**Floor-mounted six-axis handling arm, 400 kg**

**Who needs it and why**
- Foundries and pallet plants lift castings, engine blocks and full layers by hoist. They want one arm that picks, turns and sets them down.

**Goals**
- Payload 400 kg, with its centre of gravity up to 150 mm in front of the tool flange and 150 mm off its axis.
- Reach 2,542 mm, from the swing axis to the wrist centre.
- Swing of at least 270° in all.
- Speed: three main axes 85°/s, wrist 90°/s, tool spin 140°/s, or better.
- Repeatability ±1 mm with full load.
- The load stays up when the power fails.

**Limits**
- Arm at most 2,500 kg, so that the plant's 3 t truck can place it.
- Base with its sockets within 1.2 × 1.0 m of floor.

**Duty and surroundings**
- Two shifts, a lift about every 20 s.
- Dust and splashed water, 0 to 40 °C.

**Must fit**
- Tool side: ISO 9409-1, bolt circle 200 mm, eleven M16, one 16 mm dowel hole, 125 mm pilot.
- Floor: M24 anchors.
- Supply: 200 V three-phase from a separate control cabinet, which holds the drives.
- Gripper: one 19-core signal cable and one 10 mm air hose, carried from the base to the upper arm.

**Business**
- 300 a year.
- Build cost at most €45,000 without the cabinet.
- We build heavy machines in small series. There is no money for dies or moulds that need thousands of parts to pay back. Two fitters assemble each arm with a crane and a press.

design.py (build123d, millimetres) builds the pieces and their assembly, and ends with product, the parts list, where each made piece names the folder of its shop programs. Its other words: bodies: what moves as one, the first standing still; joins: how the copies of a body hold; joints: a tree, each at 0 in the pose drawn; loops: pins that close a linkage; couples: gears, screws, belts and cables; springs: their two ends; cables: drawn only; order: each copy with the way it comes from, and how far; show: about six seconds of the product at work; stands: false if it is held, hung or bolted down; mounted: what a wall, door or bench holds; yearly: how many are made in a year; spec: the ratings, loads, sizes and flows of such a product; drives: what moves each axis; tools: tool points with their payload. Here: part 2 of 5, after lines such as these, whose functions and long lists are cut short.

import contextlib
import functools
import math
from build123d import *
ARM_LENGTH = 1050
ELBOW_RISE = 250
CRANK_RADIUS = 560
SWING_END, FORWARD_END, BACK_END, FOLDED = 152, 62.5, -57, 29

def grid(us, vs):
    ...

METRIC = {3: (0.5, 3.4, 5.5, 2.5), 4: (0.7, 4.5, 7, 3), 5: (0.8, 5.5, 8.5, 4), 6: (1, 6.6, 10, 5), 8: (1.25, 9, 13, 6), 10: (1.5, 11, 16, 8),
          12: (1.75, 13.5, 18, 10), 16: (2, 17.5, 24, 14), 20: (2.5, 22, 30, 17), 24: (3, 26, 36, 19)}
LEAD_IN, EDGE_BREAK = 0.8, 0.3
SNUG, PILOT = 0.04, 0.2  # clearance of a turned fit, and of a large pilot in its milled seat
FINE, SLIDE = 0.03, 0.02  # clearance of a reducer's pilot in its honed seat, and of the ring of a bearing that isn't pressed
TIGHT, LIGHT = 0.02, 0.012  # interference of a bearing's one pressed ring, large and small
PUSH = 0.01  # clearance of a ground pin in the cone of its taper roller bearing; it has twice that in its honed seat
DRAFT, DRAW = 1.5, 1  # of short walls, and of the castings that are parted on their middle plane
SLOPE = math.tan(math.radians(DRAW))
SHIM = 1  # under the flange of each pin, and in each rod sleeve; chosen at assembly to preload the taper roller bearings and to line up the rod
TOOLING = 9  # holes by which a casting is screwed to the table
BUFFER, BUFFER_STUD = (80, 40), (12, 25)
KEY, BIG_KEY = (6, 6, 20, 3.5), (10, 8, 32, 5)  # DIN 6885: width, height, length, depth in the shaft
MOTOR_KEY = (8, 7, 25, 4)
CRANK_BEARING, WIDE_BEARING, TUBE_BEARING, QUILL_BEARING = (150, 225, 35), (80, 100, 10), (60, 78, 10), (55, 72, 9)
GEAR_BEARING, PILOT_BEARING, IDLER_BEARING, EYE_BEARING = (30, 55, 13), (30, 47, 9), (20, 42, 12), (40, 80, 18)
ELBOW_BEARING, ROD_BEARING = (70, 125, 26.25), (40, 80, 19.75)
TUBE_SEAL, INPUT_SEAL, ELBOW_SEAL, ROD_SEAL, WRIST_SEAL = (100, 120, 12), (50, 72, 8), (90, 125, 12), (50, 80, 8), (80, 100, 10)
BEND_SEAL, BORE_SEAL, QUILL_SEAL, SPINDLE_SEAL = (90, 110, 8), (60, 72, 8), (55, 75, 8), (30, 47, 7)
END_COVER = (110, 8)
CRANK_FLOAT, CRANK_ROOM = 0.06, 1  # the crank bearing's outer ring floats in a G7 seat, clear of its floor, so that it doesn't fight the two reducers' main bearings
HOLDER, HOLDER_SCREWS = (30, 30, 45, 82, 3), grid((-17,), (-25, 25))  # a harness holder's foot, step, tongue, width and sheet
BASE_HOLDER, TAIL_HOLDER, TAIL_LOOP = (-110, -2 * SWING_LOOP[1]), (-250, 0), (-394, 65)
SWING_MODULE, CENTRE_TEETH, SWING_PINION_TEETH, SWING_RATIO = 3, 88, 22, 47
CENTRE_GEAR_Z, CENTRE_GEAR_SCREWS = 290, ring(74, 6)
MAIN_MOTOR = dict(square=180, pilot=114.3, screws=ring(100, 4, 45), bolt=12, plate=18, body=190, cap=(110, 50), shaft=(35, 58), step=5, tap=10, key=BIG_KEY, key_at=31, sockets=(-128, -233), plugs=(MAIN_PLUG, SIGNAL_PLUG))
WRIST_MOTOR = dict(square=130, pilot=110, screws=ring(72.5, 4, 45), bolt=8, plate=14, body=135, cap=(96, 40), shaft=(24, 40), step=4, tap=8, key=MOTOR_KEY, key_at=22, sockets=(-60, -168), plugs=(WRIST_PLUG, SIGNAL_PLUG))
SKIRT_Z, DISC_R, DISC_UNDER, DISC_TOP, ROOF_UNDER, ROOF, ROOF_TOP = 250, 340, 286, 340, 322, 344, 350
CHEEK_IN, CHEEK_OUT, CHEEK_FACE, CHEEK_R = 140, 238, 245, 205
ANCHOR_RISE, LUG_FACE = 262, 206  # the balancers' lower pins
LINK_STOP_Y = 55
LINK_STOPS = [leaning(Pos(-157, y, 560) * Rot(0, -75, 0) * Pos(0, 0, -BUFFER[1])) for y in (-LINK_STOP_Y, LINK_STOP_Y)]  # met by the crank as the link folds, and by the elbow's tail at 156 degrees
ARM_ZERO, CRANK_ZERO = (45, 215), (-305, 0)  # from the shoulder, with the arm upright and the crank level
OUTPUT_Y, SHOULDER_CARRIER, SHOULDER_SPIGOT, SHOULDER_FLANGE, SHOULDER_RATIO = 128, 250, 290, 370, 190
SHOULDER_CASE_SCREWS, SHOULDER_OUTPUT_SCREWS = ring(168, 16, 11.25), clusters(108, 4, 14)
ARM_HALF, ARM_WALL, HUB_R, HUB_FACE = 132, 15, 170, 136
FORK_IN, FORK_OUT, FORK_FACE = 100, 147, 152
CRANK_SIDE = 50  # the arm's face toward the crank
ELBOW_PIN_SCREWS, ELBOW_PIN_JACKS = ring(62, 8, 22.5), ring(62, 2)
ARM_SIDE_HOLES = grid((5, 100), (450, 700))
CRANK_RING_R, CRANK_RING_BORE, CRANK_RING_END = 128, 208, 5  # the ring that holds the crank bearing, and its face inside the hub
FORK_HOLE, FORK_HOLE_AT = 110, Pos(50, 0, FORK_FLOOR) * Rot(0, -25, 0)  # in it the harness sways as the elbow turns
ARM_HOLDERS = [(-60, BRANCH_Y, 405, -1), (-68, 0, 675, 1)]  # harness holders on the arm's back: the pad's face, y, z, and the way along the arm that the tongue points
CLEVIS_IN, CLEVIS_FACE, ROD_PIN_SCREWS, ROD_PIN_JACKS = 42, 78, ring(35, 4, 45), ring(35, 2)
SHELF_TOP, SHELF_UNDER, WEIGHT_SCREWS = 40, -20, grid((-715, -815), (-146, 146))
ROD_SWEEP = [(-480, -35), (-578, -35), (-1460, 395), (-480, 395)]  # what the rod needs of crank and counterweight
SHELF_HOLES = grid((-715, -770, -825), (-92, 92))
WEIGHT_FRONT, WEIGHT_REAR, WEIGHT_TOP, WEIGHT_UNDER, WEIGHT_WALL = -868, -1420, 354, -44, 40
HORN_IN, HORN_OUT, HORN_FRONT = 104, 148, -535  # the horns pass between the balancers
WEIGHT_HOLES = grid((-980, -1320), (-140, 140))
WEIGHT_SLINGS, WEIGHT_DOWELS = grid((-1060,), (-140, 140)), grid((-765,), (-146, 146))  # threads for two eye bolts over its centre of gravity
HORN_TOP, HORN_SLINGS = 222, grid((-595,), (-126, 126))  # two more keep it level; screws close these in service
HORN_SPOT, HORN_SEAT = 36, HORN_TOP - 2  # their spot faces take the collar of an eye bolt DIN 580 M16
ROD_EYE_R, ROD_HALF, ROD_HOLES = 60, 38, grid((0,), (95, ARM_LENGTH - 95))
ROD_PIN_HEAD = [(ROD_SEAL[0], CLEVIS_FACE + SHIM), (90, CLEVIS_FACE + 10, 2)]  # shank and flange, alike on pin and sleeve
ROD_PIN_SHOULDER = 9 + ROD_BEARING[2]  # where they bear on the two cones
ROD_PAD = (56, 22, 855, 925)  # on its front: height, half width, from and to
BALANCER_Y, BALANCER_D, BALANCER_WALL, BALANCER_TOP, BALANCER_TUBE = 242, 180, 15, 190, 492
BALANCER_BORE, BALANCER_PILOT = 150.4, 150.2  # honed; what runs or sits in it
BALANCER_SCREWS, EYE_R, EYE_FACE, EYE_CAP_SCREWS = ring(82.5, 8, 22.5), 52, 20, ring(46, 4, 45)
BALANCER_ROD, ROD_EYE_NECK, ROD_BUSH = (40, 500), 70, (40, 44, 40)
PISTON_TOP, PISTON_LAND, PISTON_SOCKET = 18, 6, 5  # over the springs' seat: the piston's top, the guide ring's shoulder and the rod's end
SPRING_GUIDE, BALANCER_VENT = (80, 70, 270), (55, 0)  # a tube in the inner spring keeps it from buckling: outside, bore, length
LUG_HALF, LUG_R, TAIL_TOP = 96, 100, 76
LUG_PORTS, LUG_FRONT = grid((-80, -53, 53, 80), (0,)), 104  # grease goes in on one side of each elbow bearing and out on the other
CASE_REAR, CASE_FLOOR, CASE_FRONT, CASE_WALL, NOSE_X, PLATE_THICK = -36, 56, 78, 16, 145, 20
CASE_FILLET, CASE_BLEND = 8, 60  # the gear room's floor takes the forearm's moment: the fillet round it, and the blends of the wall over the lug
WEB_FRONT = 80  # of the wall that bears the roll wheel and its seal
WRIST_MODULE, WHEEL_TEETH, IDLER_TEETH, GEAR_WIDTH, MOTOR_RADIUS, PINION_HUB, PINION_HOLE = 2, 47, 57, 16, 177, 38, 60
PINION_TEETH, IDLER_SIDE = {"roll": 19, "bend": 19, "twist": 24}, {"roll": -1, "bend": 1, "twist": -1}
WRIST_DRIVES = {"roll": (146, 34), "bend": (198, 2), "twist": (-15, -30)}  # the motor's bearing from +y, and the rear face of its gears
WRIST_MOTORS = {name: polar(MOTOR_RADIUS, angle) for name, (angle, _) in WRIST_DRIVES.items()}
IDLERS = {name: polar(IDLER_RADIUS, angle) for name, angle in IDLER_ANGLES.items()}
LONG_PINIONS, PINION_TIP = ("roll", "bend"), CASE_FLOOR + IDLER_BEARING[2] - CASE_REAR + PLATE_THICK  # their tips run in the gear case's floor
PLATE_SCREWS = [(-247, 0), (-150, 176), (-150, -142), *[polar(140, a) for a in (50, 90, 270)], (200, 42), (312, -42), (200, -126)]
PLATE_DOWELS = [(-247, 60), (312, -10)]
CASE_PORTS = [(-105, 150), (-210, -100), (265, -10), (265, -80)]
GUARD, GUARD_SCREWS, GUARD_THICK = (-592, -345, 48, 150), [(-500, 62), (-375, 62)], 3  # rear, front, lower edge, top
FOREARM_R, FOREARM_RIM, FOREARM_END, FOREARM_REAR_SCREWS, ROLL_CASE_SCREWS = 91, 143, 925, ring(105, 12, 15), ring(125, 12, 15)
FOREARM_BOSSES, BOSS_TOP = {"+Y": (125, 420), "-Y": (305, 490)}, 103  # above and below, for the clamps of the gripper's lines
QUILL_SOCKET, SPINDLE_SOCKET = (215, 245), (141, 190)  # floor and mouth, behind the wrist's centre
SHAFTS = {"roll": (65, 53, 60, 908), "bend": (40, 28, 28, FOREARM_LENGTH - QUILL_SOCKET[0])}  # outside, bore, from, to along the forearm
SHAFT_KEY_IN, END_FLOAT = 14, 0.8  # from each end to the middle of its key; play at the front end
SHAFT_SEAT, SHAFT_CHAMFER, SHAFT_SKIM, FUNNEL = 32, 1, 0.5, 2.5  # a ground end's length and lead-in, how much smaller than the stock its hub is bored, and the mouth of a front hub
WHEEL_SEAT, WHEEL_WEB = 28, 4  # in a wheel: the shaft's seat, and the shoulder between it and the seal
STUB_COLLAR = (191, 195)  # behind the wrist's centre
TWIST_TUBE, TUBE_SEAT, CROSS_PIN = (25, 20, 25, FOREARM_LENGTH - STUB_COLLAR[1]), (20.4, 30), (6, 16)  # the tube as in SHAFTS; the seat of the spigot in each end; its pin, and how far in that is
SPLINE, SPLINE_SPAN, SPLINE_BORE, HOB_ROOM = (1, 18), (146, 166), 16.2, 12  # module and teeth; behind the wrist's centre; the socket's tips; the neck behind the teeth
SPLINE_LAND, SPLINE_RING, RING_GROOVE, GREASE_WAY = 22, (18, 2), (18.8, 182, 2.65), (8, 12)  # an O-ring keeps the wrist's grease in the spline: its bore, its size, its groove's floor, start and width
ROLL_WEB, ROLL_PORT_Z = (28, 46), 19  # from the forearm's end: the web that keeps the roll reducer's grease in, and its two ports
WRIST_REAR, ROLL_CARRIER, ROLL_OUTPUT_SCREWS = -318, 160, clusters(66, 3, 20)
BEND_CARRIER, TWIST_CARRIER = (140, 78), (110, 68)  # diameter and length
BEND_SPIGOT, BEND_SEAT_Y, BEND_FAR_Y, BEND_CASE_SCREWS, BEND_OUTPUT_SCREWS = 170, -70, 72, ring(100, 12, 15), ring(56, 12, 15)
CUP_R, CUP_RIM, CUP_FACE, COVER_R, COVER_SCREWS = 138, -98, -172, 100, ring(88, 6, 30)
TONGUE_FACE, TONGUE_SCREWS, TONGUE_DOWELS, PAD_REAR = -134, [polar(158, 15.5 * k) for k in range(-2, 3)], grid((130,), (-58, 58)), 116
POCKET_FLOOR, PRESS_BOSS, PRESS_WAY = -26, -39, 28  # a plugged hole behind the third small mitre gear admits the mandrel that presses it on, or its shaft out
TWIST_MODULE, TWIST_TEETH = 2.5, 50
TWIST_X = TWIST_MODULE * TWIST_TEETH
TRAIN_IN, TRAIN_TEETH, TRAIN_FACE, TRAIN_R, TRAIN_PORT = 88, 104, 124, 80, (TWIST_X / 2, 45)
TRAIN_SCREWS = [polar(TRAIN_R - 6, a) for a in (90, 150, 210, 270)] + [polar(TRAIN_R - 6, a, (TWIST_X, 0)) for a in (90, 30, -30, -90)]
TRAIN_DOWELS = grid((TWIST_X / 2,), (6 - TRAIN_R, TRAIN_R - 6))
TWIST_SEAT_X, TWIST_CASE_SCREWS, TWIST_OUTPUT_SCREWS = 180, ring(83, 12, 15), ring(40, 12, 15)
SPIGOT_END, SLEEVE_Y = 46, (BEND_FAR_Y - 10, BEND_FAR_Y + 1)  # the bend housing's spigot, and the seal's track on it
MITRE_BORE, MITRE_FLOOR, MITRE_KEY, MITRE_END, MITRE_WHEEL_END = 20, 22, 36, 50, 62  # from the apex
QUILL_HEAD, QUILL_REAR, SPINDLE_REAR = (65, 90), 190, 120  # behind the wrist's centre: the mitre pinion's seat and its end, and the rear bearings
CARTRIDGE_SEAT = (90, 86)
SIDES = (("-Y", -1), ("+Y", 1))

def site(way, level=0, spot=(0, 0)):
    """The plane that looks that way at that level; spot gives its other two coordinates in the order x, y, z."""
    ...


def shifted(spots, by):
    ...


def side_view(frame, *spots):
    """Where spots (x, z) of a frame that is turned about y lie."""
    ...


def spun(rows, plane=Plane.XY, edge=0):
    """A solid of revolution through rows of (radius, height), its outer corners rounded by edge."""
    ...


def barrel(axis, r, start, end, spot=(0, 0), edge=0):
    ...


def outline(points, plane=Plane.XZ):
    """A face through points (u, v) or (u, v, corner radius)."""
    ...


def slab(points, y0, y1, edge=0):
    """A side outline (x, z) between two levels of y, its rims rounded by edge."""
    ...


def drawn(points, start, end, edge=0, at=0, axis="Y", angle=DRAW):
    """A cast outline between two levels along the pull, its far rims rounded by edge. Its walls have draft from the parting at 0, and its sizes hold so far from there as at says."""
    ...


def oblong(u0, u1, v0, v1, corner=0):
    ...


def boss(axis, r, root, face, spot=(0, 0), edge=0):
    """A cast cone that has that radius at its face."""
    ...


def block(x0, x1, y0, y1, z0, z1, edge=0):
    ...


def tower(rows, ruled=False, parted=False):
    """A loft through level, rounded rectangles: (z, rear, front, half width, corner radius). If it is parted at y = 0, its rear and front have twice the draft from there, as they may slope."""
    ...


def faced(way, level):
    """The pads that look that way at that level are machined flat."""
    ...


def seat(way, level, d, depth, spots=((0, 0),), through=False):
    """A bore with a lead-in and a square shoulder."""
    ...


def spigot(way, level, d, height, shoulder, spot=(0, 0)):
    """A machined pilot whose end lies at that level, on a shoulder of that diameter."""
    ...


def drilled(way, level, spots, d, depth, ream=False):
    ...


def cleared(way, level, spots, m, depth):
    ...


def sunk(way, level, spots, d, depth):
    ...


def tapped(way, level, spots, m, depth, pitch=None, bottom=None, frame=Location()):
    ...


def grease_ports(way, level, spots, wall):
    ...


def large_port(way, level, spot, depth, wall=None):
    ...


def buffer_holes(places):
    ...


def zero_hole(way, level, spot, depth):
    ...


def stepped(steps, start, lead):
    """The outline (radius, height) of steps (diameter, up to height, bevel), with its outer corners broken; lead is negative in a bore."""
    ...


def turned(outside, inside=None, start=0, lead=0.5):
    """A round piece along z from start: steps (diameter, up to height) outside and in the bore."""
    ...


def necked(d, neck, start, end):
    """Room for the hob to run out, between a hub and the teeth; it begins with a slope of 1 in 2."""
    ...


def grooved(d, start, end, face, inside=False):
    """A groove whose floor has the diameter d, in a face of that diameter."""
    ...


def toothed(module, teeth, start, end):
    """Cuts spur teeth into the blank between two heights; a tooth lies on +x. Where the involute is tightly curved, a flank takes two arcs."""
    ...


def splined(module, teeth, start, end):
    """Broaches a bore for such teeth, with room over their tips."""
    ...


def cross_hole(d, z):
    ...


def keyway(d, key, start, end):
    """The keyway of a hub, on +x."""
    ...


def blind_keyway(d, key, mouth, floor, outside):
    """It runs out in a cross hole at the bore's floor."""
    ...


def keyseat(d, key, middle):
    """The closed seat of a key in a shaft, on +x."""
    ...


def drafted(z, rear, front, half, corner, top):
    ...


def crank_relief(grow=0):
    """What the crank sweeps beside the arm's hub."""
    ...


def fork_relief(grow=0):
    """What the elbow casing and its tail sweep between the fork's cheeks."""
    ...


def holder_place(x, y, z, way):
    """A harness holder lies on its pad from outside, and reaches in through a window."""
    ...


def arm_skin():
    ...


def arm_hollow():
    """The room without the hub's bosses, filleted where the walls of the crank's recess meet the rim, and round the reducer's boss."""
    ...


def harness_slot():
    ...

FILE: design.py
@functools.cache
def arm_casting():
    with BuildPart() as arm:
        add(arm_skin())
        add(drawn(crank_relief(), CRANK_SIDE - 6, 200, at=CRANK_SIDE, angle=-DRAW), mode=Mode.SUBTRACT)
        add(drawn(fork_relief(), -FORK_IN, FORK_IN, angle=-DRAW), mode=Mode.SUBTRACT)
        add(boss("Y", CRANK_RING_R, 20, CRANK_SIDE))
        add(arm_hollow(), mode=Mode.SUBTRACT)
        add(boss("Y", 71, -70, -140), mode=Mode.SUBTRACT)
        add(boss("Y", CRANK_RING_BORE / 2, 0, 60), mode=Mode.SUBTRACT)
        add(harness_slot(), mode=Mode.SUBTRACT)  # the harness enters
        for holder in ARM_HOLDERS:
            extrude(outline([(-4, -44, 2), (66, -44, 12), (66, 44, 12), (-4, 44, 2)], Plane(holder_place(*holder))), amount=28, mode=Mode.SUBTRACT)
        with BuildSketch(Plane(FORK_HOLE_AT)):  # and leaves
            Circle(FORK_HOLE / 2)
        extrude(amount=60, both=True, mode=Mode.SUBTRACT)
    return arm.part


def make_lower_arm():
    elbow = (0, ARM_LENGTH)
    with BuildPart() as arm:
        add(arm_casting())
        faced("-Y", -HUB_FACE)
        seat("-Y", -HUB_FACE, SHOULDER_CARRIER + FINE, HUB_FACE - OUTPUT_Y)
        tapped("-Y", -OUTPUT_Y, SHOULDER_OUTPUT_SCREWS, 16, 27)
        faced("+Y", CRANK_SIDE)
        seat("+Y", CRANK_SIDE, CRANK_BEARING[1] + CRANK_FLOAT, CRANK_BEARING[2] + 2 + CRANK_ROOM)
        zero_hole("-Y", -ARM_HALF, ARM_ZERO, 10)
        buffer_holes(LINK_STOPS)
        for holder in ARM_HOLDERS:
            tapped("-Z", HOLDER[4], HOLDER_SCREWS, 6, 12, frame=holder_place(*holder))
        for way, side in SIDES:
            faced(way, side * FORK_FACE)
            seat(way, side * FORK_FACE, ELBOW_SEAL[0] + 2 * PUSH, FORK_FACE - FORK_IN, [elbow], through=True)
            tapped(way, side * FORK_FACE, shifted(ELBOW_PIN_SCREWS, elbow), 10, 24)
            drilled(way, side * ARM_HALF, ARM_SIDE_HOLES, TOOLING, ARM_WALL + 2)
    return arm.part


# ---------------------------------------------------------------- crank, counterweight and rod: x forward from the shoulder
def clevis(x):
    """The seats of the pin and its sleeve that hold one end of the rod; they are honed in line."""
    for way, side in SIDES:
        faced(way, side * CLEVIS_FACE)
        seat(way, side * CLEVIS_FACE, ROD_SEAL[0] + 2 * PUSH, CLEVIS_FACE - CLEVIS_IN, [(x, 0)], through=True)
    tapped("-Y", -CLEVIS_FACE, shifted(ROD_PIN_SCREWS, (x, 0)), 8, 18)


def web(points, y0, y1, edge):
    """A side outline between two faces that have draft from the parting at z = 0, its rims rounded by edge."""
    low, high = sorted((y0, y1))
    return slab(points, low - 0.3, high + 0.3, edge) & drawn(oblong(-900, 200, low, high), -200, 200, axis="Z")


@functools.cache
def crank_casting():
    """Parted at z = 0."""
    heel = side_view(Rot(0, FOLDED - 90, 0) * LINK_STOPS[0], (-105, BUFFER[1]), (34, BUFFER[1]))  # it meets the arm's buffers
    hub = [(0, CRANK_SIDE - 2), (82, CRANK_SIDE - 2), (82, CRANK_SIDE + 3), (138, CRANK_SIDE + 11, 5), (138, HUB_FACE - 6, 2), (135, HUB_FACE - 5), (135, HUB_FACE), (0, HUB_FACE)]
    with BuildPart() as crank:
        revolve(outline(hub, Plane.XY), axis=Axis.Y)
        add(barrel("Y", (CRANK_BEARING[0] + TIGHT) / 2, CRANK_SIDE - 2 - CRANK_BEARING[2], 60))
        add(web([(-60, -95), (-60, 95), (-200, 63, 300), (-482, 63, 60), (-482, -70, 60), (-200, -70, 300)], 58, 113, 10))
        for way, side in SIDES:
            cheek = [(-402, -72, 10), (-397, 0, 200), (-402, heel[0][1], 10), (*heel[0], 20), (*heel[1], 8), (-636, heel[1][1], 8), (-664, 10), (-700, 10), (-700, -10), (-610, -72, 40)]
            add(web(cheek, side * CLEVIS_IN, side * (CLEVIS_FACE - 4), 6))
            add(boss("Y", 48, side * 60, side * CLEVIS_FACE, (-CRANK_RADIUS, 0)))
            add(drawn(oblong(-850, -680, side * 112, side * 180), SHELF_UNDER, SHELF_TOP, at=SHELF_TOP, axis="Z"))
            add(drawn(oblong(-830, -700, side * 165, side * 180, 5), SHELF_UNDER - 28, SHELF_UNDER + 1, 3, SHELF_TOP, "Z"))  # a rib for the jaws
        add(drawn(oblong(-456, -409, -60, 68), -66, 3, 2, axis="Z"))
        add(drawn(oblong(-848, -660, -178, 178), SHELF_UNDER + 6, SHELF_TOP - 8, 5, axis="Z") - (slab(ROD_SWEEP, -50, 50) & drawn(oblong(-900, 0, -CLEVIS_IN, CLEVIS_IN), -50, 50, axis="Z", angle=-DRAW)))
        add(barrel("Y", 55, 0, 200), mode=Mode.SUBTRACT)
    return crank.part


def make_crank():
    with BuildPart() as crank:
        add(crank_casting())
        faced("+Y", HUB_FACE)
        seat("+Y", HUB_FACE, SHOULDER_CARRIER + FINE, HUB_FACE - OUTPUT_Y)
        tapped("+Y", OUTPUT_Y, SHOULDER_OUTPUT_SCREWS, 16, 27)
        spigot("-Y", CRANK_SIDE - 2 - CRANK_BEARING[2], CRANK_BEARING[0] + TIGHT, CRANK_BEARING[2], 164)
        clevis(-CRANK_RADIUS)
        faced("+Z", SHELF_TOP)
        drilled("+Z", SHELF_TOP - 8, SHELF_HOLES, TOOLING, 48)
        sunk("-Z", SHELF_UNDER, WEIGHT_SCREWS, 33, 21)
        cleared("+Z", SHELF_TOP, WEIGHT_SCREWS, 20, SHELF_TOP - SHELF_UNDER)
        drilled("+Z", SHELF_TOP, WEIGHT_DOWELS, 12, 22, ream=True)
        zero_hole("+Y", 113, CRANK_ZERO, 16)
    return crank.part


def rod_trough(grow=0):
    return slab([(x - 2 * grow * (x < -CRANK_RADIUS), z) for x, z in ROD_SWEEP], -50 - grow, 50 + grow)


def belly(inset, under):
    """The bulge on each flank."""
    flank = lambda half, rear, front: [(-1410 + inset, 236 - inset), (rear + inset / 4, half - inset), (front - inset, half - inset), (-872 - inset, 236 - inset)]
    rows = [(z, flank(*sizes)) for z, *sizes in ((under, 312, -1190, -900), (140 - inset / 4, 306, -1188, -902), (290 - inset / 4, 238, -1380, -880))]
    return Solid.make_loft([outline(side + [(x, -y) for x, y in side[::-1]], Plane.XY.offset(z)).outer_wire() for z, side in rows], ruled=True)


@functools.cache
def weight_skin():
    with BuildPart() as weight:
        body = tower(drafted(WEIGHT_UNDER, WEIGHT_REAR, WEIGHT_FRONT + 6, 250, 16, WEIGHT_TOP))
        add(body.fillet(10, body.edges().group_by(Axis.Z)[-1]))
        add(belly(0, WEIGHT_UNDER))
        for way, side in SIDES:  # the horns that sit on the crank
            add(slab([(-900, 0), (HORN_FRONT, 0, 10), (HORN_FRONT - 6, HORN_TOP, 14), (-615, HORN_TOP, 30), (-876, WEIGHT_TOP - 3, 20), (-900, WEIGHT_TOP - 3)], side * HORN_IN, side * HORN_OUT, 6))
            gusset = lambda y, x, tip: [(-880, side * 140), (-880, side * y), (x, side * tip), (x + 14, side * 140)]
            loft([outline(gusset(*sizes), Plane.XY.offset(z)) for z, *sizes in ((4, 262, -670, 194), (110, 256, -680, 192), (270, 196, -846, 154))], ruled=True)
        add(block(-855, -654, -184, 184, -1, SHELF_TOP + 5), mode=Mode.SUBTRACT)
        add([block(-840, -690, side * 118, side * 172, SHELF_TOP, SHELF_TOP + 6) for _, side in SIDES])
    return weight.part


@functools.cache
def weight_casting():
    w = WEIGHT_WALL
    with BuildPart() as weight:
        add(weight_skin())
        # the pockets underneath and in the horns
        pocket = tower([(WEIGHT_UNDER - 1, WEIGHT_REAR + w, WEIGHT_FRONT - w + 6, 250 - w, 30), (WEIGHT_TOP - w, WEIGHT_REAR + w + 10, WEIGHT_FRONT - w - 4, 239 - w, 30)])
        add(pocket + belly(w + 2, WEIGHT_UNDER - 2) - rod_trough(w - 8), mode=Mode.SUBTRACT)
        for _, side in SIDES:
            room = lambda y, x, tip: [(-864, side * 100), (-864, side * y), (x, side * tip), (x + 12, side * 100)]
            loft([outline(room(*sizes), Plane.XY.offset(z)) for z, *sizes in ((SHELF_TOP + 53, 214, -704, 160), (110, 212, -706, 160), (250, 160, -836, 126))], ruled=True, mode=Mode.SUBTRACT)
        add(rod_trough(), mode=Mode.SUBTRACT)
    return weight.part


def make_counterweight():
    with BuildPart() as weight:
        add(weight_casting())
        faced("-Z", SHELF_TOP)
        drilled("+Z", WEIGHT_TOP, WEIGHT_HOLES, TOOLING, WEIGHT_WALL + 2)
        tapped("-Z", SHELF_TOP, WEIGHT_SCREWS, 20, 58)
        drilled("-Z", SHELF_TOP, WEIGHT_DOWELS, 12, 22, ream=True)
        tapped("+Z", WEIGHT_TOP, WEIGHT_SLINGS, 16, 28)
        sunk("+Z", HORN_TOP + 1, HORN_SLINGS, HORN_SPOT, HORN_TOP + 1 - HORN_SEAT)
        tapped("+Z", HORN_SEAT, HORN_SLINGS, 16, 28)
    return weight.part


@functools.cache
def rod_casting():
    with BuildPart() as rod:
        with BuildSketch(Plane.XY.offset(30)) as section:
            Polygon((-34, 0), (-32.5, -30), (32.5, -30), (34, 0), (32.5, 30), (-32.5, 30), align=None)
            fillet([v for v in section.vertices() if abs(v.Y) > 1], 10)
        extrude(amount=ARM_LENGTH - 60)
        high, half, start, end = ROD_PAD
        loft([outline([(25, start + d), (high - d, start + d, 8), (high - d, end - d, 8), (25, end - d)], Plane.XZ.offset(y)) for d, y in ((1, -half), (0, 0), (1, half))], ruled=True)
        for z in (0, ARM_LENGTH):
            add(spun([(0, -ROD_HALF), (ROD_EYE_R - 1.5, -ROD_HALF), (ROD_EYE_R, 0), (ROD_EYE_R - 1.5, ROD_HALF), (0, ROD_HALF)], site("+Y", 0, (0, z))))
    return rod.part


def make_link_rod():
    eyes = [(0, 0), (0, ARM_LENGTH)]
    with BuildPart() as rod:
        add(rod_casting())
        for way, side in SIDES:
            faced(way, side * ROD_HALF)
            seat(way, side * ROD_HALF, ROD_BEARING[1], ROD_HALF - 9, eyes)
        seat("+Y", 9, 70, 18, eyes, through=True)
        drilled("+Y", 30, ROD_HOLES, TOOLING, 61)
        tapped("+X", ROD_PAD[0], grid((0,), (ROD_PAD[2] + 16, ROD_PAD[3] - 16)), 8, 14)
        for way, side in (("+X", 1), ("-X", -1)):  # grease goes in between the two bearings and out on the other side
            tapped(way, side * ROD_EYE_R, eyes, 10, 12, pitch=1, bottom=27)
    return rod.part


# ---------------------------------------------------------------- balancers: z from the pin
def bearing_eye():
    faced("+Y", EYE_FACE)
    seat("+Y", EYE_FACE, EYE_BEARING[1], EYE_FACE + EYE_BEARING[2] / 2)
    seat("+Y", -EYE_BEARING[2] / 2, 70, 9, through=True)
    tapped("+Y", EYE_FACE, EYE_CAP_SCREWS, 5, 12)


def eye_blank():
    return spun([(0, -18), (EYE_R - 0.6, -18), (EYE_R, 0), (EYE_R - 0.6, EYE_FACE), (0, EYE_FACE)], site("+Y"))


@functools.cache
def head_casting():
    z, r = -BALANCER_TOP, BALANCER_D / 2
    with BuildPart() as head:
        add(eye_blank())
        add(spun([(0, z - 6), (BALANCER_PILOT / 2, z - 6), (BALANCER_PILOT / 2, z), (r, z), (r, z + 16), (73, z + 16), (72, z + 13), (70, z + 13), (66, z + 62), (40, z + 91), (0, z + 95)]))
        add(tower([(z + 82, -38, 38, 22, 10), (-30, -34, 34, 16, 8)], parted=True))
        add(spun([(0, z - 7), (52, z - 7), (48, z + 54), (28, z + 74), (0, z + 74)]), mode=Mode.SUBTRACT)
    return head.part


def make_balancer_head():
    with BuildPart() as head:
        add(head_casting())
        bearing_eye()
        spigot("-Z", -BALANCER_TOP - 6, BALANCER_PILOT, 6, BALANCER_D)
        faced("+Z", -BALANCER_TOP + 16)
        cleared("+Z", -BALANCER_TOP + 16, BALANCER_SCREWS, 8, 16)
    return head.part


@functools.cache
def rod_eye_casting():
    with BuildPart() as eye:
        add(eye_blank())
        add(spun([(0, 30), (16, 30), (17, 53), (28, 62), (28, ROD_EYE_NECK + 14), (0, ROD_EYE_NECK + 14)]))
    return eye.part


def make_rod_eye():
    with BuildPart() as eye:
        add(rod_eye_casting())
        bearing_eye()
        faced("+Z", ROD_EYE_NECK + 14)
        seat("+Z", ROD_EYE_NECK + 14, BALANCER_ROD[0] + 0.06, 8)
        tapped("+Z", ROD_EYE_NECK + 6, [(0, 0)], 16, 25)
    return eye.part


# ---------------------------------------------------------------- upper arm: x forward from the elbow; its castings are parted at y = 0
def wing(y0, y1, z0, z1, corners, at):
    """A rectangle that narrows away from the parting, and has its sizes at that y."""
    return [(y, z + way * (abs(at) - abs(y)) * SLOPE, r) for (y, z, way), r in zip(((y0, z0, -1), (y1, z0, -1), (y1, z1, 1), (y0, z1, 1)), corners)]


def gear_case_outline(inset=0):
    """Seen along the forearm, about its axis: a wing for two motors and a wing for one."""
    d = inset
    with BuildSketch() as face:
        Circle(148 - d)
        add(outline(wing(d - 255, -49 - d, d - 150, 184 - d, (50 - d, 40 - d, 50 - d, 50 - d), -150), Plane.XY))
        add(outline(wing(d, 320 - d, d - 134, 50 - d, (44 - d,) * 4, 200), Plane.XY))
        for side, r in ((1, 12), (-1, CASE_BLEND if inset else 12)):
            fillet([v for v in face.vertices() if side * v.Y > 20 and abs(math.hypot(v.X, v.Y) - 148 + d) < 0.01], r)
    return face.sketch.face()


def case_front(y):
    return CASE_FRONT - abs(y) * SLOPE


@functools.cache
def casing_casting():
    axis, w = (0, ELBOW_RISE), CASE_WALL
    with BuildPart() as casing:
        extrude(gear_case_outline().moved(site("+X", CASE_REAR, axis).location), amount=CASE_FRONT + 1 - CASE_REAR, dir=(1, 0, 0))
        add(drawn(oblong(CASE_REAR - 20, CASE_FRONT, 0, 2 * ELBOW_RISE), -330, 330), mode=Mode.INTERSECT)
        fillet([e for e in casing.edges() if e.bounding_box().min.X > CASE_FLOOR and e.bounding_box().size.Z < 200 + abs(e.center().Y)], 10)
        add(spun([(0, 60), (124, 60), (124, CASE_FRONT + 2), (114, CASE_FRONT + 13), (113, NOSE_X - 35), (122, NOSE_X - 27), (122, NOSE_X), (0, NOSE_X)], site("+X", 0, axis)))
        add(drawn([(-LUG_R, -LUG_R, 98), (LUG_R, -LUG_R, 98), (104, 20, 80), (124, 170), (-26, 170), (-26, 90, 4), (-LUG_R, 70, 30)], -LUG_HALF + 5, LUG_HALF - 5, 6, LINK_STOP_Y))
        add(drawn([(-60, -40), (-60, TAIL_TOP), (-622, TAIL_TOP, 50), (-622, -73, 58), (-240, -14, 300)], -CLEVIS_FACE + 5, CLEVIS_FACE - 5, 5, LINK_STOP_Y))
        for _, side in SIDES:
            add([boss("Y", r, side * (face - 10), side * face, (x, 0)) for r, face, x in ((73, LUG_HALF, 0), (46, CLEVIS_FACE, -CRANK_RADIUS))])
        add(slab([(-700, -150), (200, -150), (200, 84), (-10, 84, 10), (-80, TAIL_TOP - 18, 10), (-470, TAIL_TOP - 18), (-490, TAIL_TOP - 9), (-700, TAIL_TOP - 9)], -CLEVIS_IN, CLEVIS_IN), mode=Mode.SUBTRACT)
        add(block(-470, -115, -56, 56, -150, TAIL_TOP - 18, 8), mode=Mode.SUBTRACT)
        add(block(-462, -385, -36, 36, 30, 120, 12), mode=Mode.SUBTRACT)  # the harness comes up here
        room = Solid.extrude(gear_case_outline(w).moved(site("+X", CASE_REAR - 1, axis).location), (CASE_FLOOR - CASE_REAR + 1, 0, 0))
        room = room.draft(room.faces().sort_by(Axis.X)[1:-1], site("+X", CASE_REAR), DRAW)
        add(room.fillet(CASE_FILLET, room.edges().group_by(Axis.X)[-1]), mode=Mode.SUBTRACT)
        add([boss("X", tip(WRIST_MODULE, IDLER_TEETH) / 2 + 2, CASE_REAR - 1, CASE_FLOOR, spot) for spot in shifted(IDLERS.values(), axis)], mode=Mode.SUBTRACT)
        add(spun([(0, WEB_FRONT), (84, WEB_FRONT), (94, 90), (94, NOSE_X - 42), (74, NOSE_X - 28), (74, NOSE_X + 1), (0, NOSE_X + 1)], site("+X", 0, axis)), mode=Mode.SUBTRACT)
    return casing.part


def make_elbow_casing():
    axis = (0, ELBOW_RISE)
    with BuildPart() as casing:
        add(casing_casting())
        faced("-X", CASE_REAR)
        seat("-X", CASE_FLOOR, WIDE_BEARING[1] + SLIDE, WIDE_BEARING[2], [axis])
        journals = shifted([*IDLERS.values(), *(WRIST_MOTORS[name] for name in LONG_PINIONS)], axis)
        seat("-X", CASE_FLOOR, IDLER_BEARING[1] + SLIDE, IDLER_BEARING[2], journals)
        seat("-X", CASE_FLOOR + IDLER_BEARING[2], 36, 1.5, journals)
        seat("-X", CASE_FLOOR + WIDE_BEARING[2], 93, 4, [axis], through=True)
        faced("+X", NOSE_X)
        seat("+X", NOSE_X, 160 + PILOT, 10, [axis])
        seat("+X", WEB_FRONT, WRIST_SEAL[1], WRIST_SEAL[2], [axis])
        tapped("+X", LUG_FRONT, LUG_PORTS, 10, 12, pitch=1)
        drilled("+X", LUG_FRONT - 14, LUG_PORTS, 4, 38)
        for y, z in shifted(CASE_PORTS, axis):
            grease_ports("+X", case_front(y) + 0.2, [(y, z)], CASE_FRONT - CASE_FLOOR)
        drilled("-X", CASE_REAR, shifted(PLATE_DOWELS, axis), 8, 14, ream=True)
        tapped("-X", CASE_REAR, shifted(PLATE_SCREWS, axis), 8, 18)
        tapped("+X", NOSE_X, shifted(FOREARM_REAR_SCREWS, axis), 10, 19)
        tapped("-Z", TAIL_TOP - 18, shifted(HOLDER_SCREWS, TAIL_HOLDER), 6, 12)
        clevis(-CRANK_RADIUS)
        for way, side in SIDES:
            faced(way, side * LUG_HALF)
            seat(way, side * LUG_HALF, ELBOW_BEARING[1], 40)
            seat(way, side * (LUG_HALF - 40), END_COVER[0], LUG_HALF - 40 - CLEVIS_IN, through=True)
            tapped(way, side * (CLEVIS_FACE - 5), GUARD_SCREWS, 6, 11)
    return casing.part


@functools.cache
def forearm_skin():
    """Along z from its rear face."""
    r, end = FOREARM_R, FOREARM_END - NOSE_X
    with BuildPart() as forearm:
        revolve(outline([(0, -8), (80, -8), (80, 0), (119, 0), (119, 24), (95, 24), (95, 21), (r + 2, 21), (r + 2, 40), (r, 60), (r, end - 130, 200), (110, end - 62, 30), (110, end - 38), (114, end - 38), (114, end - 42),
                         (FOREARM_RIM, end - 42), (FOREARM_RIM, end), (0, end)]), axis=Axis.Z)
        for way, places in FOREARM_BOSSES.items():
            add([spun([(0, r - 8), (18, r - 8), (15, BOSS_TOP), (0, BOSS_TOP)], site(way, 0, (0, z))) for z in places])
        add(drawn(oblong(-r - 9, -r + 20, end - 175, end - 60, 6), 0, 46, 5))
    return forearm.part


@functools.cache
def forearm_casting():
    r, end = FOREARM_R - 10, FOREARM_END - NOSE_X
    web = [(92, end - ROLL_WEB[1] - 4), (44, end - ROLL_WEB[1]), (44, end - ROLL_WEB[0]), (92, end - ROLL_WEB[0])]
    with BuildPart() as forearm:
        add(forearm_skin())
        add(spun([(0, -9), (68, -9), (68, 20), (r, 60), (r, end - 120), (92, end - 70), *web, (92, end + 1), (0, end + 1)]), mode=Mode.SUBTRACT)
    return forearm.part

def make_forearm():
    end = FOREARM_END - NOSE_X
    with BuildPart() as forearm:
        add(forearm_casting())
        faced("+Z", end)
        seat("+Z", end, 190 + PILOT, 10)
        seat("+Z", end - ROLL_WEB[0], WRIST_SEAL[1], WRIST_SEAL[2])
        spigot("-Z", -8, 160, 8, 238)
        for way, side in SIDES:
            tapped(way, side * FOREARM_RIM, [(0, end - ROLL_PORT_Z)], 10, 12, pitch=1, bottom=53)
            tapped(way, side * BOSS_TOP, grid((0,), FOREARM_BOSSES[way]), 8, 13)
        cleared("+Z", end, ROLL_CASE_SCREWS, 10, 42)
        cleared("-Z", 0, FOREARM_REAR_SCREWS, 10, 24)
        zero_hole("+X", FOREARM_RIM, (0, end - ROLL_PORT_Z), 12)
    return forearm.part


# ---------------------------------------------------------------- wrist: x forward from its centre
@functools.cache
def wrist_casting():
    with BuildPart() as wrist:
        neck = [(0, WRIST_REAR), (106, WRIST_REAR), (106, -286, 8), (84, -276, 14), (64, -215, 120), (59, -160, 200), (59, -30), (0, -30)]
        revolve(outline([(x, r, *corner) for r, x, *corner in neck]), axis=Axis.X)
        add(spun([(0, BEND_SEAT_Y), (111, BEND_SEAT_Y), (111, -44), (84, -38), (76, -26), (76, BEND_FAR_Y - 8), (68, BEND_FAR_Y), (0, BEND_FAR_Y)], site("+Y")))
        add(spun([(0, BEND_SEAT_Y - 1), (76, BEND_SEAT_Y - 1), (76, -52), (62, -40), (62, 44), (0, 44)], site("+Y")), mode=Mode.SUBTRACT)
        add(barrel("X", 47, WRIST_REAR + 14 + CARTRIDGE_SEAT[1], -20), mode=Mode.SUBTRACT)
    return wrist.part


def make_wrist_body():
    with BuildPart() as wrist:
        add(wrist_casting())
        faced("-X", WRIST_REAR)
        seat("-X", WRIST_REAR, ROLL_CARRIER + PILOT, 6)
        seat("-X", WRIST_REAR + 6, 109, 8)
        seat("-X", WRIST_REAR + 14, *CARTRIDGE_SEAT, through=True)
        tapped("-X", WRIST_REAR + 6, ROLL_OUTPUT_SCREWS, 12, 21)
        faced("-Y", BEND_SEAT_Y)
        seat("-Y", BEND_SEAT_Y, BEND_SPIGOT + FINE, 7)
        tapped("-Y", BEND_SEAT_Y, BEND_CASE_SCREWS, 8, 19)
        faced("+Y", BEND_FAR_Y)
        seat("+Y", BEND_FAR_Y, BEND_SEAL[1], BEND_SEAL[2])
        seat("+Y", BEND_FAR_Y - BEND_SEAL[2], WIDE_BEARING[1] - TIGHT, 20 - BEND_SEAL[2])
        seat("+Y", BEND_FAR_Y - 20, 93, 8, through=True)
        zero_hole("+Y", 106, (WRIST_REAR + 14, 0), 12)
        zero_hole("+Z", 111, (0, BEND_SEAT_Y + 14), 12)
    return wrist.part


def train_outline(r):
    with BuildSketch() as face:
        with Locations((TWIST_X / 2, 0)):
            SlotCenterToCenter(TWIST_X, 2 * r)
    return face.sketch.face()


@functools.cache
def bend_casting():
    """Parted at z = 0."""
    second, front = (TWIST_X, 0), TWIST_SEAT_X - 4
    pad = [(PAD_REAR, 0), (PAD_REAR + 2, -100, 10), (146, -100, 18), (front - 1, -42, 60), (front, 0), (front - 1, 42, 60), (146, 100, 18), (PAD_REAR + 2, 100, 10)]
    with BuildPart() as housing:
        extrude(train_outline(TRAIN_R).moved(site("+Y", TRAIN_FACE).location), amount=TRAIN_FACE - TRAIN_IN + 2, dir=(0, -1, 0))
        add(drawn(oblong(-100, 250, TRAIN_IN, 150), -100, 100, at=TRAIN_R, axis="Z"), mode=Mode.INTERSECT)
        fillet([e for e in housing.edges() if e.bounding_box().max.Y < TRAIN_IN + 1 and e.length < 2 * TWIST_X], 6)
        add(barrel("Y", (WIDE_BEARING[0] - SLIDE) / 2, SPIGOT_END, SLEEVE_Y[1]))
        add(barrel("Y", 46, SLEEVE_Y[1], TRAIN_IN + 4))
        add(spun([(0, PRESS_BOSS), (18, PRESS_BOSS), (19, -36), (38, -35), (41, -32), (41, TRAIN_IN + 8), (0, TRAIN_IN + 8)], site("+Y", 0, second)))
        add(spun([(0, 116), (34, 116), (62, 128), (95, 156), (95, TWIST_SEAT_X), (0, TWIST_SEAT_X)], site("+X")))
        add(slab(pad, CUP_RIM, -20) & Solid.extrude(outline([(CUP_RIM, -110), (-50, -110), (-31, -45), (-29, 0), (-31, 45), (-50, 110), (CUP_RIM, 110)], Plane.YZ), (200, 0, 0)))
        add(barrel("Y", PRESS_WAY / 2, CUP_RIM - 1, PRESS_BOSS, second), mode=Mode.SUBTRACT)
        extrude(train_outline(TRAIN_R - 12).moved(site("+Y", TRAIN_TEETH - 2).location), amount=30, dir=(0, 1, 0), mode=Mode.SUBTRACT)
        add(barrel("Y", 34, POCKET_FLOOR, 44, second, edge=4), mode=Mode.SUBTRACT)
        add([barrel("Y", 24.5, 40, 60, spot) for spot in ((0, 0), second)], mode=Mode.SUBTRACT)
        add(spun([(0, TWIST_X + 17), (32, TWIST_X + 17), (36, 148), (45, 156), (46, 168), (60, 172), (60, 190), (0, 190)], site("+X")), mode=Mode.SUBTRACT)
        add(block(TWIST_X + 4, 152, -12, 12, -35, 35, 3), mode=Mode.SUBTRACT)  # the third small mitre gear passes here
        add(spun([(0, TWIST_SEAT_X), (95, TWIST_SEAT_X), (95, TWIST_SEAT_X - 3), (97.5, TWIST_SEAT_X - 3), (97.5, 230), (0, 230)], site("+X")), mode=Mode.SUBTRACT)
    return housing.part


def make_bend_housing():
    with BuildPart() as housing:
        add(bend_casting())
        faced("+Y", TRAIN_FACE)
        seat("+Y", TRAIN_TEETH - 2, GEAR_BEARING[1] + SLIDE, TRAIN_TEETH - 2 - MITRE_END, [(0, 0), (TWIST_X, 0)])
        tapped("+Y", TRAIN_FACE, TRAIN_SCREWS, 6, 13)
        drilled("+Y", TRAIN_FACE, TRAIN_DOWELS, 6, 11, ream=True)
        faced("+X", TWIST_SEAT_X)
        seat("+X", TWIST_SEAT_X, 140 + PILOT, 7)
        tapped("+X", TWIST_SEAT_X, TWIST_CASE_SCREWS, 8, 18)
        faced("-Y", CUP_RIM)
        spigot("-Y", SPIGOT_END, WIDE_BEARING[0] - SLIDE, SLEEVE_Y[1] - SPIGOT_END, 92)
        zero_hole("+Z", 95, (TWIST_SEAT_X - 14, 0), 12)  # its gauge sits in the tool flange's dowel hole
        tapped("-Y", CUP_RIM, TONGUE_SCREWS, 16, 35)
        drilled("-Y", CUP_RIM, TONGUE_DOWELS, 12, 22, ream=True)
        large_port("-Y", PRESS_BOSS, (TWIST_X, 0), POCKET_FLOOR - PRESS_BOSS + 3)
    return housing.part


@functools.cache
def cheek_casting():
    with BuildPart() as cheek:
        cup = [(0, -CUP_RIM), (CUP_R, -CUP_RIM), (CUP_R - 2, -CUP_FACE - 6, 16), (COVER_R + 3, -CUP_FACE - 5), (COVER_R + 2, -CUP_FACE), (0, -CUP_FACE)]
        add(revolve(outline(cup), axis=Axis.Z, mode=Mode.PRIVATE).moved(site("-Y").location))
        loft([outline([(50, d - 124), (146 - d, d - 101, 18), (180 - d, -42, 60), (180 - d, 42, 60), (146 - d, 101 - d, 18), (50, 124 - d)], Plane.XZ.offset(-y)) for d, y in ((0, CUP_RIM), (1.5, TONGUE_FACE))])
        add(spun([(0, -CUP_RIM - 1), (116, -CUP_RIM - 1), (112, 146), (84, 148), (82, 142), (0, 142)], site("-Y")), mode=Mode.SUBTRACT)
    return cheek.part


def make_bend_cheek():
    with BuildPart() as cheek:
        add(cheek_casting())
        faced("+Y", CUP_RIM)
        faced("+Y", -142)
        seat("+Y", -142, BEND_CARRIER[0] + FINE, 6)
        faced("-Y", CUP_FACE)
        seat("-Y", CUP_FACE, 150 + PILOT, 3)
        seat("-Y", CUP_FACE + 3, 60, 21, through=True)
        cleared("-Y", CUP_FACE + 3, BEND_OUTPUT_SCREWS, 10, 21)
        tapped("-Y", CUP_FACE, COVER_SCREWS, 6, 27)
        sunk("-Y", TONGUE_FACE, TONGUE_SCREWS, 26, 7)
        cleared("-Y", TONGUE_FACE + 7, TONGUE_SCREWS, 16, CUP_RIM - TONGUE_FACE - 7)
        drilled("+Y", CUP_RIM, TONGUE_DOWELS, 12, 22, ream=True)
        zero_hole("+Z", CUP_R, (0, CUP_RIM - 14), 12)
    return cheek.part


# ---------------------------------------------------------------- gears and shafts
def tip(module, teeth):
    return module * (teeth + 2)


def make_centre_gear():
    with BuildPart() as gear:
        turned([(tip(SWING_MODULE, CENTRE_TEETH), 24)], [(120 + SNUG, 12), (200, 24)])
        toothed(SWING_MODULE, CENTRE_TEETH, 0, 24)
        cleared("+Z", 12, CENTRE_GEAR_SCREWS, 8, 12)
    return gear.part


def make_swing_pinion():
    """Along z from the motor's flange."""
    start, end, bore = MAIN_MOTOR["step"], ROOF_TOP - CENTRE_GEAR_Z, MAIN_MOTOR["shaft"][0]
    with BuildPart() as pinion:
        turned([(56, end - 26), (tip(SWING_MODULE, SWING_PINION_TEETH), end)], [(bore + TIGHT, end)], start)
        toothed(SWING_MODULE, SWING_PINION_TEETH, end - 26, end)
        keyway(bore, BIG_KEY, start, end)
    return pinion.part


def wrist_pinion(name):
    """Along z from the motor's flange. A long one reaches across the gear case, and its tip runs in a bearing."""
    start, (bore, length), teeth = WRIST_MOTOR["step"], WRIST_MOTOR["shaft"], PINION_TEETH[name]
    face = WRIST_DRIVES[name][1] - CASE_REAR + PLATE_THICK - 1
    rim = (tip(WRIST_MODULE, teeth), face + GEAR_WIDTH + 2)
    with BuildPart() as pinion:
        if name in LONG_PINIONS:
            turned([(PINION_HUB, face), rim, (26, PINION_TIP - IDLER_BEARING[2] - 1), (IDLER_BEARING[0] - SLIDE, PINION_TIP, 1)], [(bore + TIGHT, length + 1), (0, PINION_TIP - 9), (14, PINION_TIP)], start)
            cleared("+Z", PINION_TIP - 9, [(0, 0)], 8, PINION_TIP - 10 - length)
            blind_keyway(bore, MOTOR_KEY, start, length + 1, PINION_HUB)
            necked(PINION_HUB, WRIST_MODULE * (teeth - 3), length + 1, face)
        else:
            turned([(PINION_HUB, face), rim], [(bore + TIGHT, rim[1])], start)
            keyway(bore, MOTOR_KEY, start, rim[1])
        toothed(WRIST_MODULE, teeth, face, rim[1])
    return pinion.part


def idler(name):
    """Along z as x of the forearm, between a bearing in the motor plate and one in the gear case's floor."""
    face, journal, width = WRIST_DRIVES[name][1], IDLER_BEARING[0] + LIGHT, IDLER_BEARING[2]
    with BuildPart() as gear:
        turned([(journal, CASE_REAR), (27, face), (tip(WRIST_MODULE, IDLER_TEETH), face + GEAR_WIDTH), (27, CASE_FLOOR), (journal, CASE_FLOOR + width)], start=CASE_REAR - width)
        toothed(WRIST_MODULE, IDLER_TEETH, face, face + GEAR_WIDTH)
    return gear.part


def make_outer_idler():
    """For roll, and turned end for end for twist."""
    return idler("roll")


def make_middle_idler():
    return idler("bend")


def make_roll_pinion():
    return wrist_pinion("roll")


def make_bend_pinion():
    return wrist_pinion("bend")


def make_twist_pinion():
    return wrist_pinion("twist")


def make_roll_wheel():
    """The three wheels run along z as x of the forearm, each borne and sealed in the one before it."""
    face, (d, _, floor, _) = WRIST_DRIVES["roll"][1], SHAFTS["roll"]
    end = floor + WHEEL_SEAT
    with BuildPart() as wheel:
        turned([(tip(WRIST_MODULE, WHEEL_TEETH), face + GEAR_WIDTH), (86, CASE_FLOOR), (WIDE_BEARING[0] + TIGHT, end, 1.5)], [(TUBE_BEARING[1] + SLIDE, face + TUBE_BEARING[2]), (BORE_SEAL[1], floor - WHEEL_WEB), (d - 4, floor), (d - SHAFT_SKIM, end)], face)
        toothed(WRIST_MODULE, WHEEL_TEETH, face, face + GEAR_WIDTH)
        keyway(d, KEY, floor - WHEEL_WEB, end)
    return wheel.part


def make_bend_wheel():
    face, (d, _, floor, _), seat_at = WRIST_DRIVES["bend"][1], SHAFTS["bend"], WRIST_DRIVES["roll"][1]
    end = floor + WHEEL_SEAT
    with BuildPart() as wheel:
        turned([(tip(WRIST_MODULE, WHEEL_TEETH), face + GEAR_WIDTH), (65, seat_at), (TUBE_BEARING[0] + TIGHT, end, 1.5)], [(GEAR_BEARING[1] + SLIDE, face + GEAR_BEARING[2]), (SPINDLE_SEAL[1], floor - WHEEL_WEB), (d - 4, floor), (d - SHAFT_SKIM, end)], face)
        toothed(WRIST_MODULE, WHEEL_TEETH, face, face + GEAR_WIDTH)
        keyway(d, KEY, floor - WHEEL_WEB, end)
    return wheel.part


def make_twist_wheel():
    """Its spigot is pressed and pinned into the twist shaft."""
    face, end, seat_at = WRIST_DRIVES["twist"][1], TWIST_TUBE[2], WRIST_DRIVES["bend"][1]
    journal, spigot = GEAR_BEARING[0] + LIGHT, TUBE_SEAT[0] + 2 * TIGHT
    with BuildPart() as wheel:
        turned([(journal, CASE_REAR), (36, face), (tip(WRIST_MODULE, WHEEL_TEETH), face + GEAR_WIDTH), (36, seat_at), (journal, end, 1.5), (spigot, end + TUBE_SEAT[1], 1)], start=CASE_REAR - GEAR_BEARING[2])
        toothed(WRIST_MODULE, WHEEL_TEETH, face, face + GEAR_WIDTH)
        cross_hole(spigot, end + CROSS_PIN[1])
    return wheel.part


def shaft_keys(name):
    return SHAFTS[name][2] + SHAFT_KEY_IN, SHAFTS[name][3] - END_FLOAT - SHAFT_KEY_IN


def shaft_ends(name):
    """Both are ground (diameter, from, to): the rear one is pressed into its wheel, and the front one slides in its hub."""
    d, _, start, end = SHAFTS[name]
    return [(d - SHAFT_SKIM + TIGHT, start, start + SHAFT_SEAT), (d - SHAFT_SKIM - SNUG, end - END_FLOAT - SHAFT_SEAT, end - END_FLOAT)]


def drive_shaft(name):
    """The tubes' walls take only a key of 6 x 6; it bears 22 MPa on roll and 36 on bend at the rated torque."""
    d, bore, start, end = SHAFTS[name]
    with BuildPart() as shaft:
        add(spun(stepped([(d, end - END_FLOAT)], start, SHAFT_CHAMFER) + [(bore / 2, end - END_FLOAT), (bore / 2, start)]))
        add([sleeve(d + 1, *ground) for ground in shaft_ends(name)], mode=Mode.SUBTRACT)
        for middle in shaft_keys(name):
            keyseat(d, KEY, middle)
    return shaft.part


def make_roll_shaft():
    return drive_shaft("roll")


def make_bend_shaft():
    return drive_shaft("bend")


def twist_seats():
    """Both ends of the tube's bore are ground (diameter, from, to)."""
    _, _, start, end = TWIST_TUBE
    return [(TUBE_SEAT[0], start, start + SHAFT_SEAT), (TUBE_SEAT[0], end - SHAFT_SEAT, end)]


def make_twist_shaft():
    """The press fit at each end holds 160 N m, against 43 at peak torque."""
    d, bore, start, end = TWIST_TUBE
    with BuildPart() as shaft:
        add(spun(stepped([(d, end)], start, SHAFT_CHAMFER / 2) + [(bore / 2, end), (bore / 2, start)]))
        add([sleeve(size, 0, low, high) for size, low, high in twist_seats()], mode=Mode.SUBTRACT)
        for z in (start + CROSS_PIN[1], end - CROSS_PIN[1]):
            cross_hole(d, z)
    return shaft.part


def make_spline_stub():
    """The twist shaft's front end, along z backward from the wrist's centre. Its hardened spline slides in the spindle, in grease, and bears 10 MPa at peak torque."""
    (nose, neck), (collar, shoulder), (floor, groove, width) = SPLINE_SPAN, STUB_COLLAR, RING_GROOVE
    spigot, land = TUBE_SEAT[0] + 2 * TIGHT, SPLINE_LAND - 2 * SNUG
    with BuildPart() as stub:
        turned([(tip(*SPLINE), neck + HOB_ROOM), (land, collar), (TWIST_TUBE[0] - 1, shoulder), (spigot, shoulder + TUBE_SEAT[1], 1)], start=nose)
        grooved(SPLINE[0] * (SPLINE[1] - 3), neck, neck + HOB_ROOM, tip(*SPLINE))
        grooved(floor, groove, groove + width, land)
        toothed(*SPLINE, nose, neck)
        cross_hole(spigot, shoulder + CROSS_PIN[1])
    return stub.part


def make_twist_gear():
    """Along z as y of the wrist: a stub for the mitre gear, two journals and the teeth."""
    journal, width = GEAR_BEARING[0] + LIGHT, GEAR_BEARING[2]
    with BuildPart() as gear:
        turned([(MITRE_BORE + 2 * TIGHT, MITRE_END), (journal, MITRE_END + width), (36, TRAIN_TEETH), (tip(TWIST_MODULE, TWIST_TEETH), TRAIN_TEETH + GEAR_WIDTH), (36, TRAIN_FACE), (journal, TRAIN_FACE + width)], start=MITRE_FLOOR + 1)
        toothed(TWIST_MODULE, TWIST_TEETH, TRAIN_TEETH, TRAIN_TEETH + GEAR_WIDTH)
        keyseat(MITRE_BORE, KEY, MITRE_KEY)
    return gear.part


def make_cartridge():
    """Pressed into the wrist body, it bears the bend quill at both ends; along z from the roll reducer's face."""
    centre = -WRIST_REAR - 6
    end, rear = centre - QUILL_HEAD[1], centre - QUILL_REAR
    seal = rear - QUILL_BEARING[2] - 2
    with BuildPart() as cartridge:
        turned([(108, 8), (CARTRIDGE_SEAT[0] + 2 * TIGHT, 8 + CARTRIDGE_SEAT[1]), (CARTRIDGE_SEAT[0] - 1.5, end)],
               [(QUILL_SEAL[1] + 3, seal - QUILL_SEAL[2]), (QUILL_SEAL[1], seal), (QUILL_BEARING[1] + SLIDE, rear), (68, end - TUBE_BEARING[2]), (TUBE_BEARING[1] + SLIDE, end)])
    return cartridge.part


def make_bend_quill():
    """Carries the mitre pinion, and the twist spindle in its bore; along z backward from the wrist's centre."""
    (head, shoulder), (floor, mouth), d = QUILL_HEAD, QUILL_SOCKET, SHAFTS["bend"][0]
    with BuildPart() as quill:
        turned([(head + 2 * TIGHT, shoulder), (TUBE_BEARING[0] + TIGHT, shoulder + TUBE_BEARING[2]), (TUBE_BEARING[0] - 1, QUILL_REAR), (QUILL_BEARING[0] + TIGHT, mouth, 1.5)],
               [(GEAR_BEARING[1] + SLIDE, MITRE_END + GEAR_BEARING[2]), (PILOT_BEARING[1] + 2, SPINDLE_REAR - 2), (PILOT_BEARING[1] + SLIDE, SPINDLE_REAR + PILOT_BEARING[2] + 2 + SPINDLE_SEAL[2]), (36, floor), (d - SHAFT_SKIM, mouth, FUNNEL)], MITRE_END)
        keyseat(head, KEY, shoulder - SHAFT_KEY_IN)
        blind_keyway(d, KEY, mouth, floor, QUILL_BEARING[0])
    return quill.part


def make_twist_spindle():
    """Carries the first mitre gear of the twist drive on two bearings; along z backward from the wrist's centre. The wrist's grease reaches its spline through its bore."""
    (floor, mouth), journal, nose, (start, end) = SPINDLE_SOCKET, GEAR_BEARING[0] + LIGHT, MITRE_FLOOR + 1, SPLINE_SPAN
    with BuildPart() as spindle:
        turned([(MITRE_BORE + 2 * TIGHT, MITRE_END), (journal, MITRE_END + GEAR_BEARING[2]), (34, SPINDLE_REAR), (journal, mouth, 1)], [(0, floor), (SPLINE_BORE, end + 2), (SPLINE_LAND, mouth, 1.5)], nose)
        keyseat(MITRE_BORE, KEY, MITRE_KEY)
        grooved(tip(*SPLINE) + 1, floor + 1, start, SPLINE_BORE, inside=True)  # room for the broach's chips
        splined(*SPLINE, start, end + 2)
        drilled("+Z", floor, [(0, 0)], GREASE_WAY[1], floor - MITRE_END - GEAR_BEARING[2])
        drilled("-Z", nose, [(0, 0)], GREASE_WAY[0], MITRE_END + GEAR_BEARING[2] - nose)
    return spindle.part


def make_seal_sleeve():
    """The hardened and ground track of the bend axis's seal."""
    with BuildPart() as track:
        turned([(BEND_SEAL[0], SLEEVE_Y[1] - SLEEVE_Y[0], 1.5)], [(WIDE_BEARING[0] - 3 * TIGHT, SLEEVE_Y[1] - SLEEVE_Y[0])])
    return track.part


def make_keeper():
    with BuildPart() as keeper:
        turned([(48, 6)], [(METRIC[10][1], 6)])
    return keeper.part


def make_pinion_washer():
    with BuildPart() as washer:
        turned([(31, 5)], [(METRIC[8][1], 5)])
    return washer.part


# ---------------------------------------------------------------- pins: z is the distance from the robot's middle plane
def make_elbow_pin():
    start, inner = LUG_HALF - 40, BALANCER_Y - EYE_BEARING[2] / 2
    end = inner + EYE_BEARING[2] - 0.5
    with BuildPart() as pin:
        turned([(ELBOW_BEARING[0] - PUSH, start + ELBOW_BEARING[2]), (ELBOW_SEAL[0], FORK_FACE + SHIM), (148, FORK_FACE + 14, 2), (64, inner - 14, 4), (48, inner), (EYE_BEARING[0], end)], start=start, lead=LEAD_IN)
        cleared("+Z", FORK_FACE + 14, ELBOW_PIN_SCREWS, 10, 14)
        tapped("+Z", FORK_FACE + 14, ELBOW_PIN_JACKS, 8, 16)  # to draw it for another shim
        tapped("+Z", end, [(0, 0)], 10, 22)
    return pin.part


def make_rod_pin():
    with BuildPart() as pin:
        turned([(ROD_BEARING[0] - PUSH, ROD_PIN_SHOULDER), *ROD_PIN_HEAD], start=SHIM - CLEVIS_FACE, lead=LEAD_IN)
        cleared("+Z", CLEVIS_FACE + 10, ROD_PIN_SCREWS, 8, 10)
        tapped("+Z", CLEVIS_FACE + 10, ROD_PIN_JACKS, 6, 12)  # to draw it for another shim
        tapped("-Z", SHIM - CLEVIS_FACE, [(0, 0)], 10, 28)
    return pin.part


def make_rod_sleeve():
    """Caps the rod pin's far end, and is free to slide in that cheek."""
    with BuildPart() as cap:
        turned(ROD_PIN_HEAD, [(ROD_BEARING[0], CLEVIS_FACE), (0, CLEVIS_FACE + 10)], start=ROD_PIN_SHOULDER, lead=LEAD_IN)
        cleared("+Z", CLEVIS_FACE + 10, [(0, 0)], 10, 10)
        tapped("+Z", CLEVIS_FACE + 10, ROD_PIN_JACKS, 6, 12)
    return cap.part


def shim(outside, bore, spots, m):
    with BuildPart() as plate:
        with BuildSketch():
            Circle(outside / 2)
            Circle(bore / 2 + 0.5, mode=Mode.SUBTRACT)
            with Locations(spots):
                Circle(METRIC[m][1] / 2, mode=Mode.SUBTRACT)
        extrude(amount=SHIM)
    return plate.part


def make_elbow_shim():
    return shim(148, ELBOW_SEAL[0], ELBOW_PIN_SCREWS, 10)


def make_rod_shim():
    return shim(90, ROD_SEAL[0], ROD_PIN_SCREWS, 8)


def make_sleeve_shim():
    """Between the rod pin's end and the floor of its sleeve."""
    with BuildPart() as plate:
        with BuildSketch():
            Circle(ROD_BEARING[0] / 2 - 0.5)
            Circle(METRIC[10][1] / 2, mode=Mode.SUBTRACT)
        extrude(amount=SHIM)
    return plate.part


def make_anchor_pin():
    inner = BALANCER_Y - EYE_BEARING[2] / 2
    end = inner + EYE_BEARING[2] - 0.5
    with BuildPart() as pin:
        turned([(40.06, LUG_FACE), (56, inner - 12, 3), (48, inner), (EYE_BEARING[0], end)], start=CHEEK_IN + 8, lead=LEAD_IN)
        tapped("+Z", end, [(0, 0)], 10, 22)
    return pin.part


# ---------------------------------------------------------------- balancers
def make_eye_cap():
    """Its spigot holds the bearing's outer ring."""
    with BuildPart() as cap:
        turned([(EYE_BEARING[1] - 0.1, 0), (2 * EYE_R - 1, 6), (80, 13, 3)], [(72, 7), (0, 13)], EYE_BEARING[2] / 2 - EYE_FACE)
        cleared("+Z", 6, EYE_CAP_SCREWS, 5, 6)
    return cap.part


def make_balancer_tube():
    with BuildPart() as tube:
        add(sleeve(BALANCER_D, BALANCER_BORE, 0, BALANCER_TUBE))
        tapped("+Z", BALANCER_TUBE, BALANCER_SCREWS, 8, 22)
        tapped("-Z", 0, BALANCER_SCREWS, 8, 22)
    return tube.part


def make_balancer_cover():
    """From the tube's lower end; its boss guides the rod and carries the inner spring's guide."""
    with BuildPart() as cover:
        turned([(BALANCER_D, 0), (BALANCER_PILOT, 5), (SPRING_GUIDE[1] - PILOT, 30, 2)], [(42, 30 - ROD_BUSH[2] - 2), (ROD_BUSH[1], 30)], -16, LEAD_IN)
        cleared("-Z", -16, BALANCER_SCREWS, 8, 16)
        drilled("-Z", -16, [BALANCER_VENT], 4, 22)  # the vent
    return cover.part


def make_piston():
    """From the springs' seat."""
    with BuildPart() as piston:
        turned([(SPRING_GUIDE[0], 0), (147, PISTON_LAND), (140.1, PISTON_TOP)], [(BALANCER_ROD[0] + SNUG, PISTON_SOCKET), (METRIC[16][1], PISTON_TOP)], -10, LEAD_IN)
        drilled("+Z", PISTON_TOP, [BALANCER_VENT], 4, PISTON_TOP + 1)
    return piston.part


def make_guide_ring():
    with BuildPart() as guide:
        turned([(BALANCER_PILOT, PISTON_TOP - PISTON_LAND)], [(140, PISTON_TOP - PISTON_LAND)])
    return guide.part
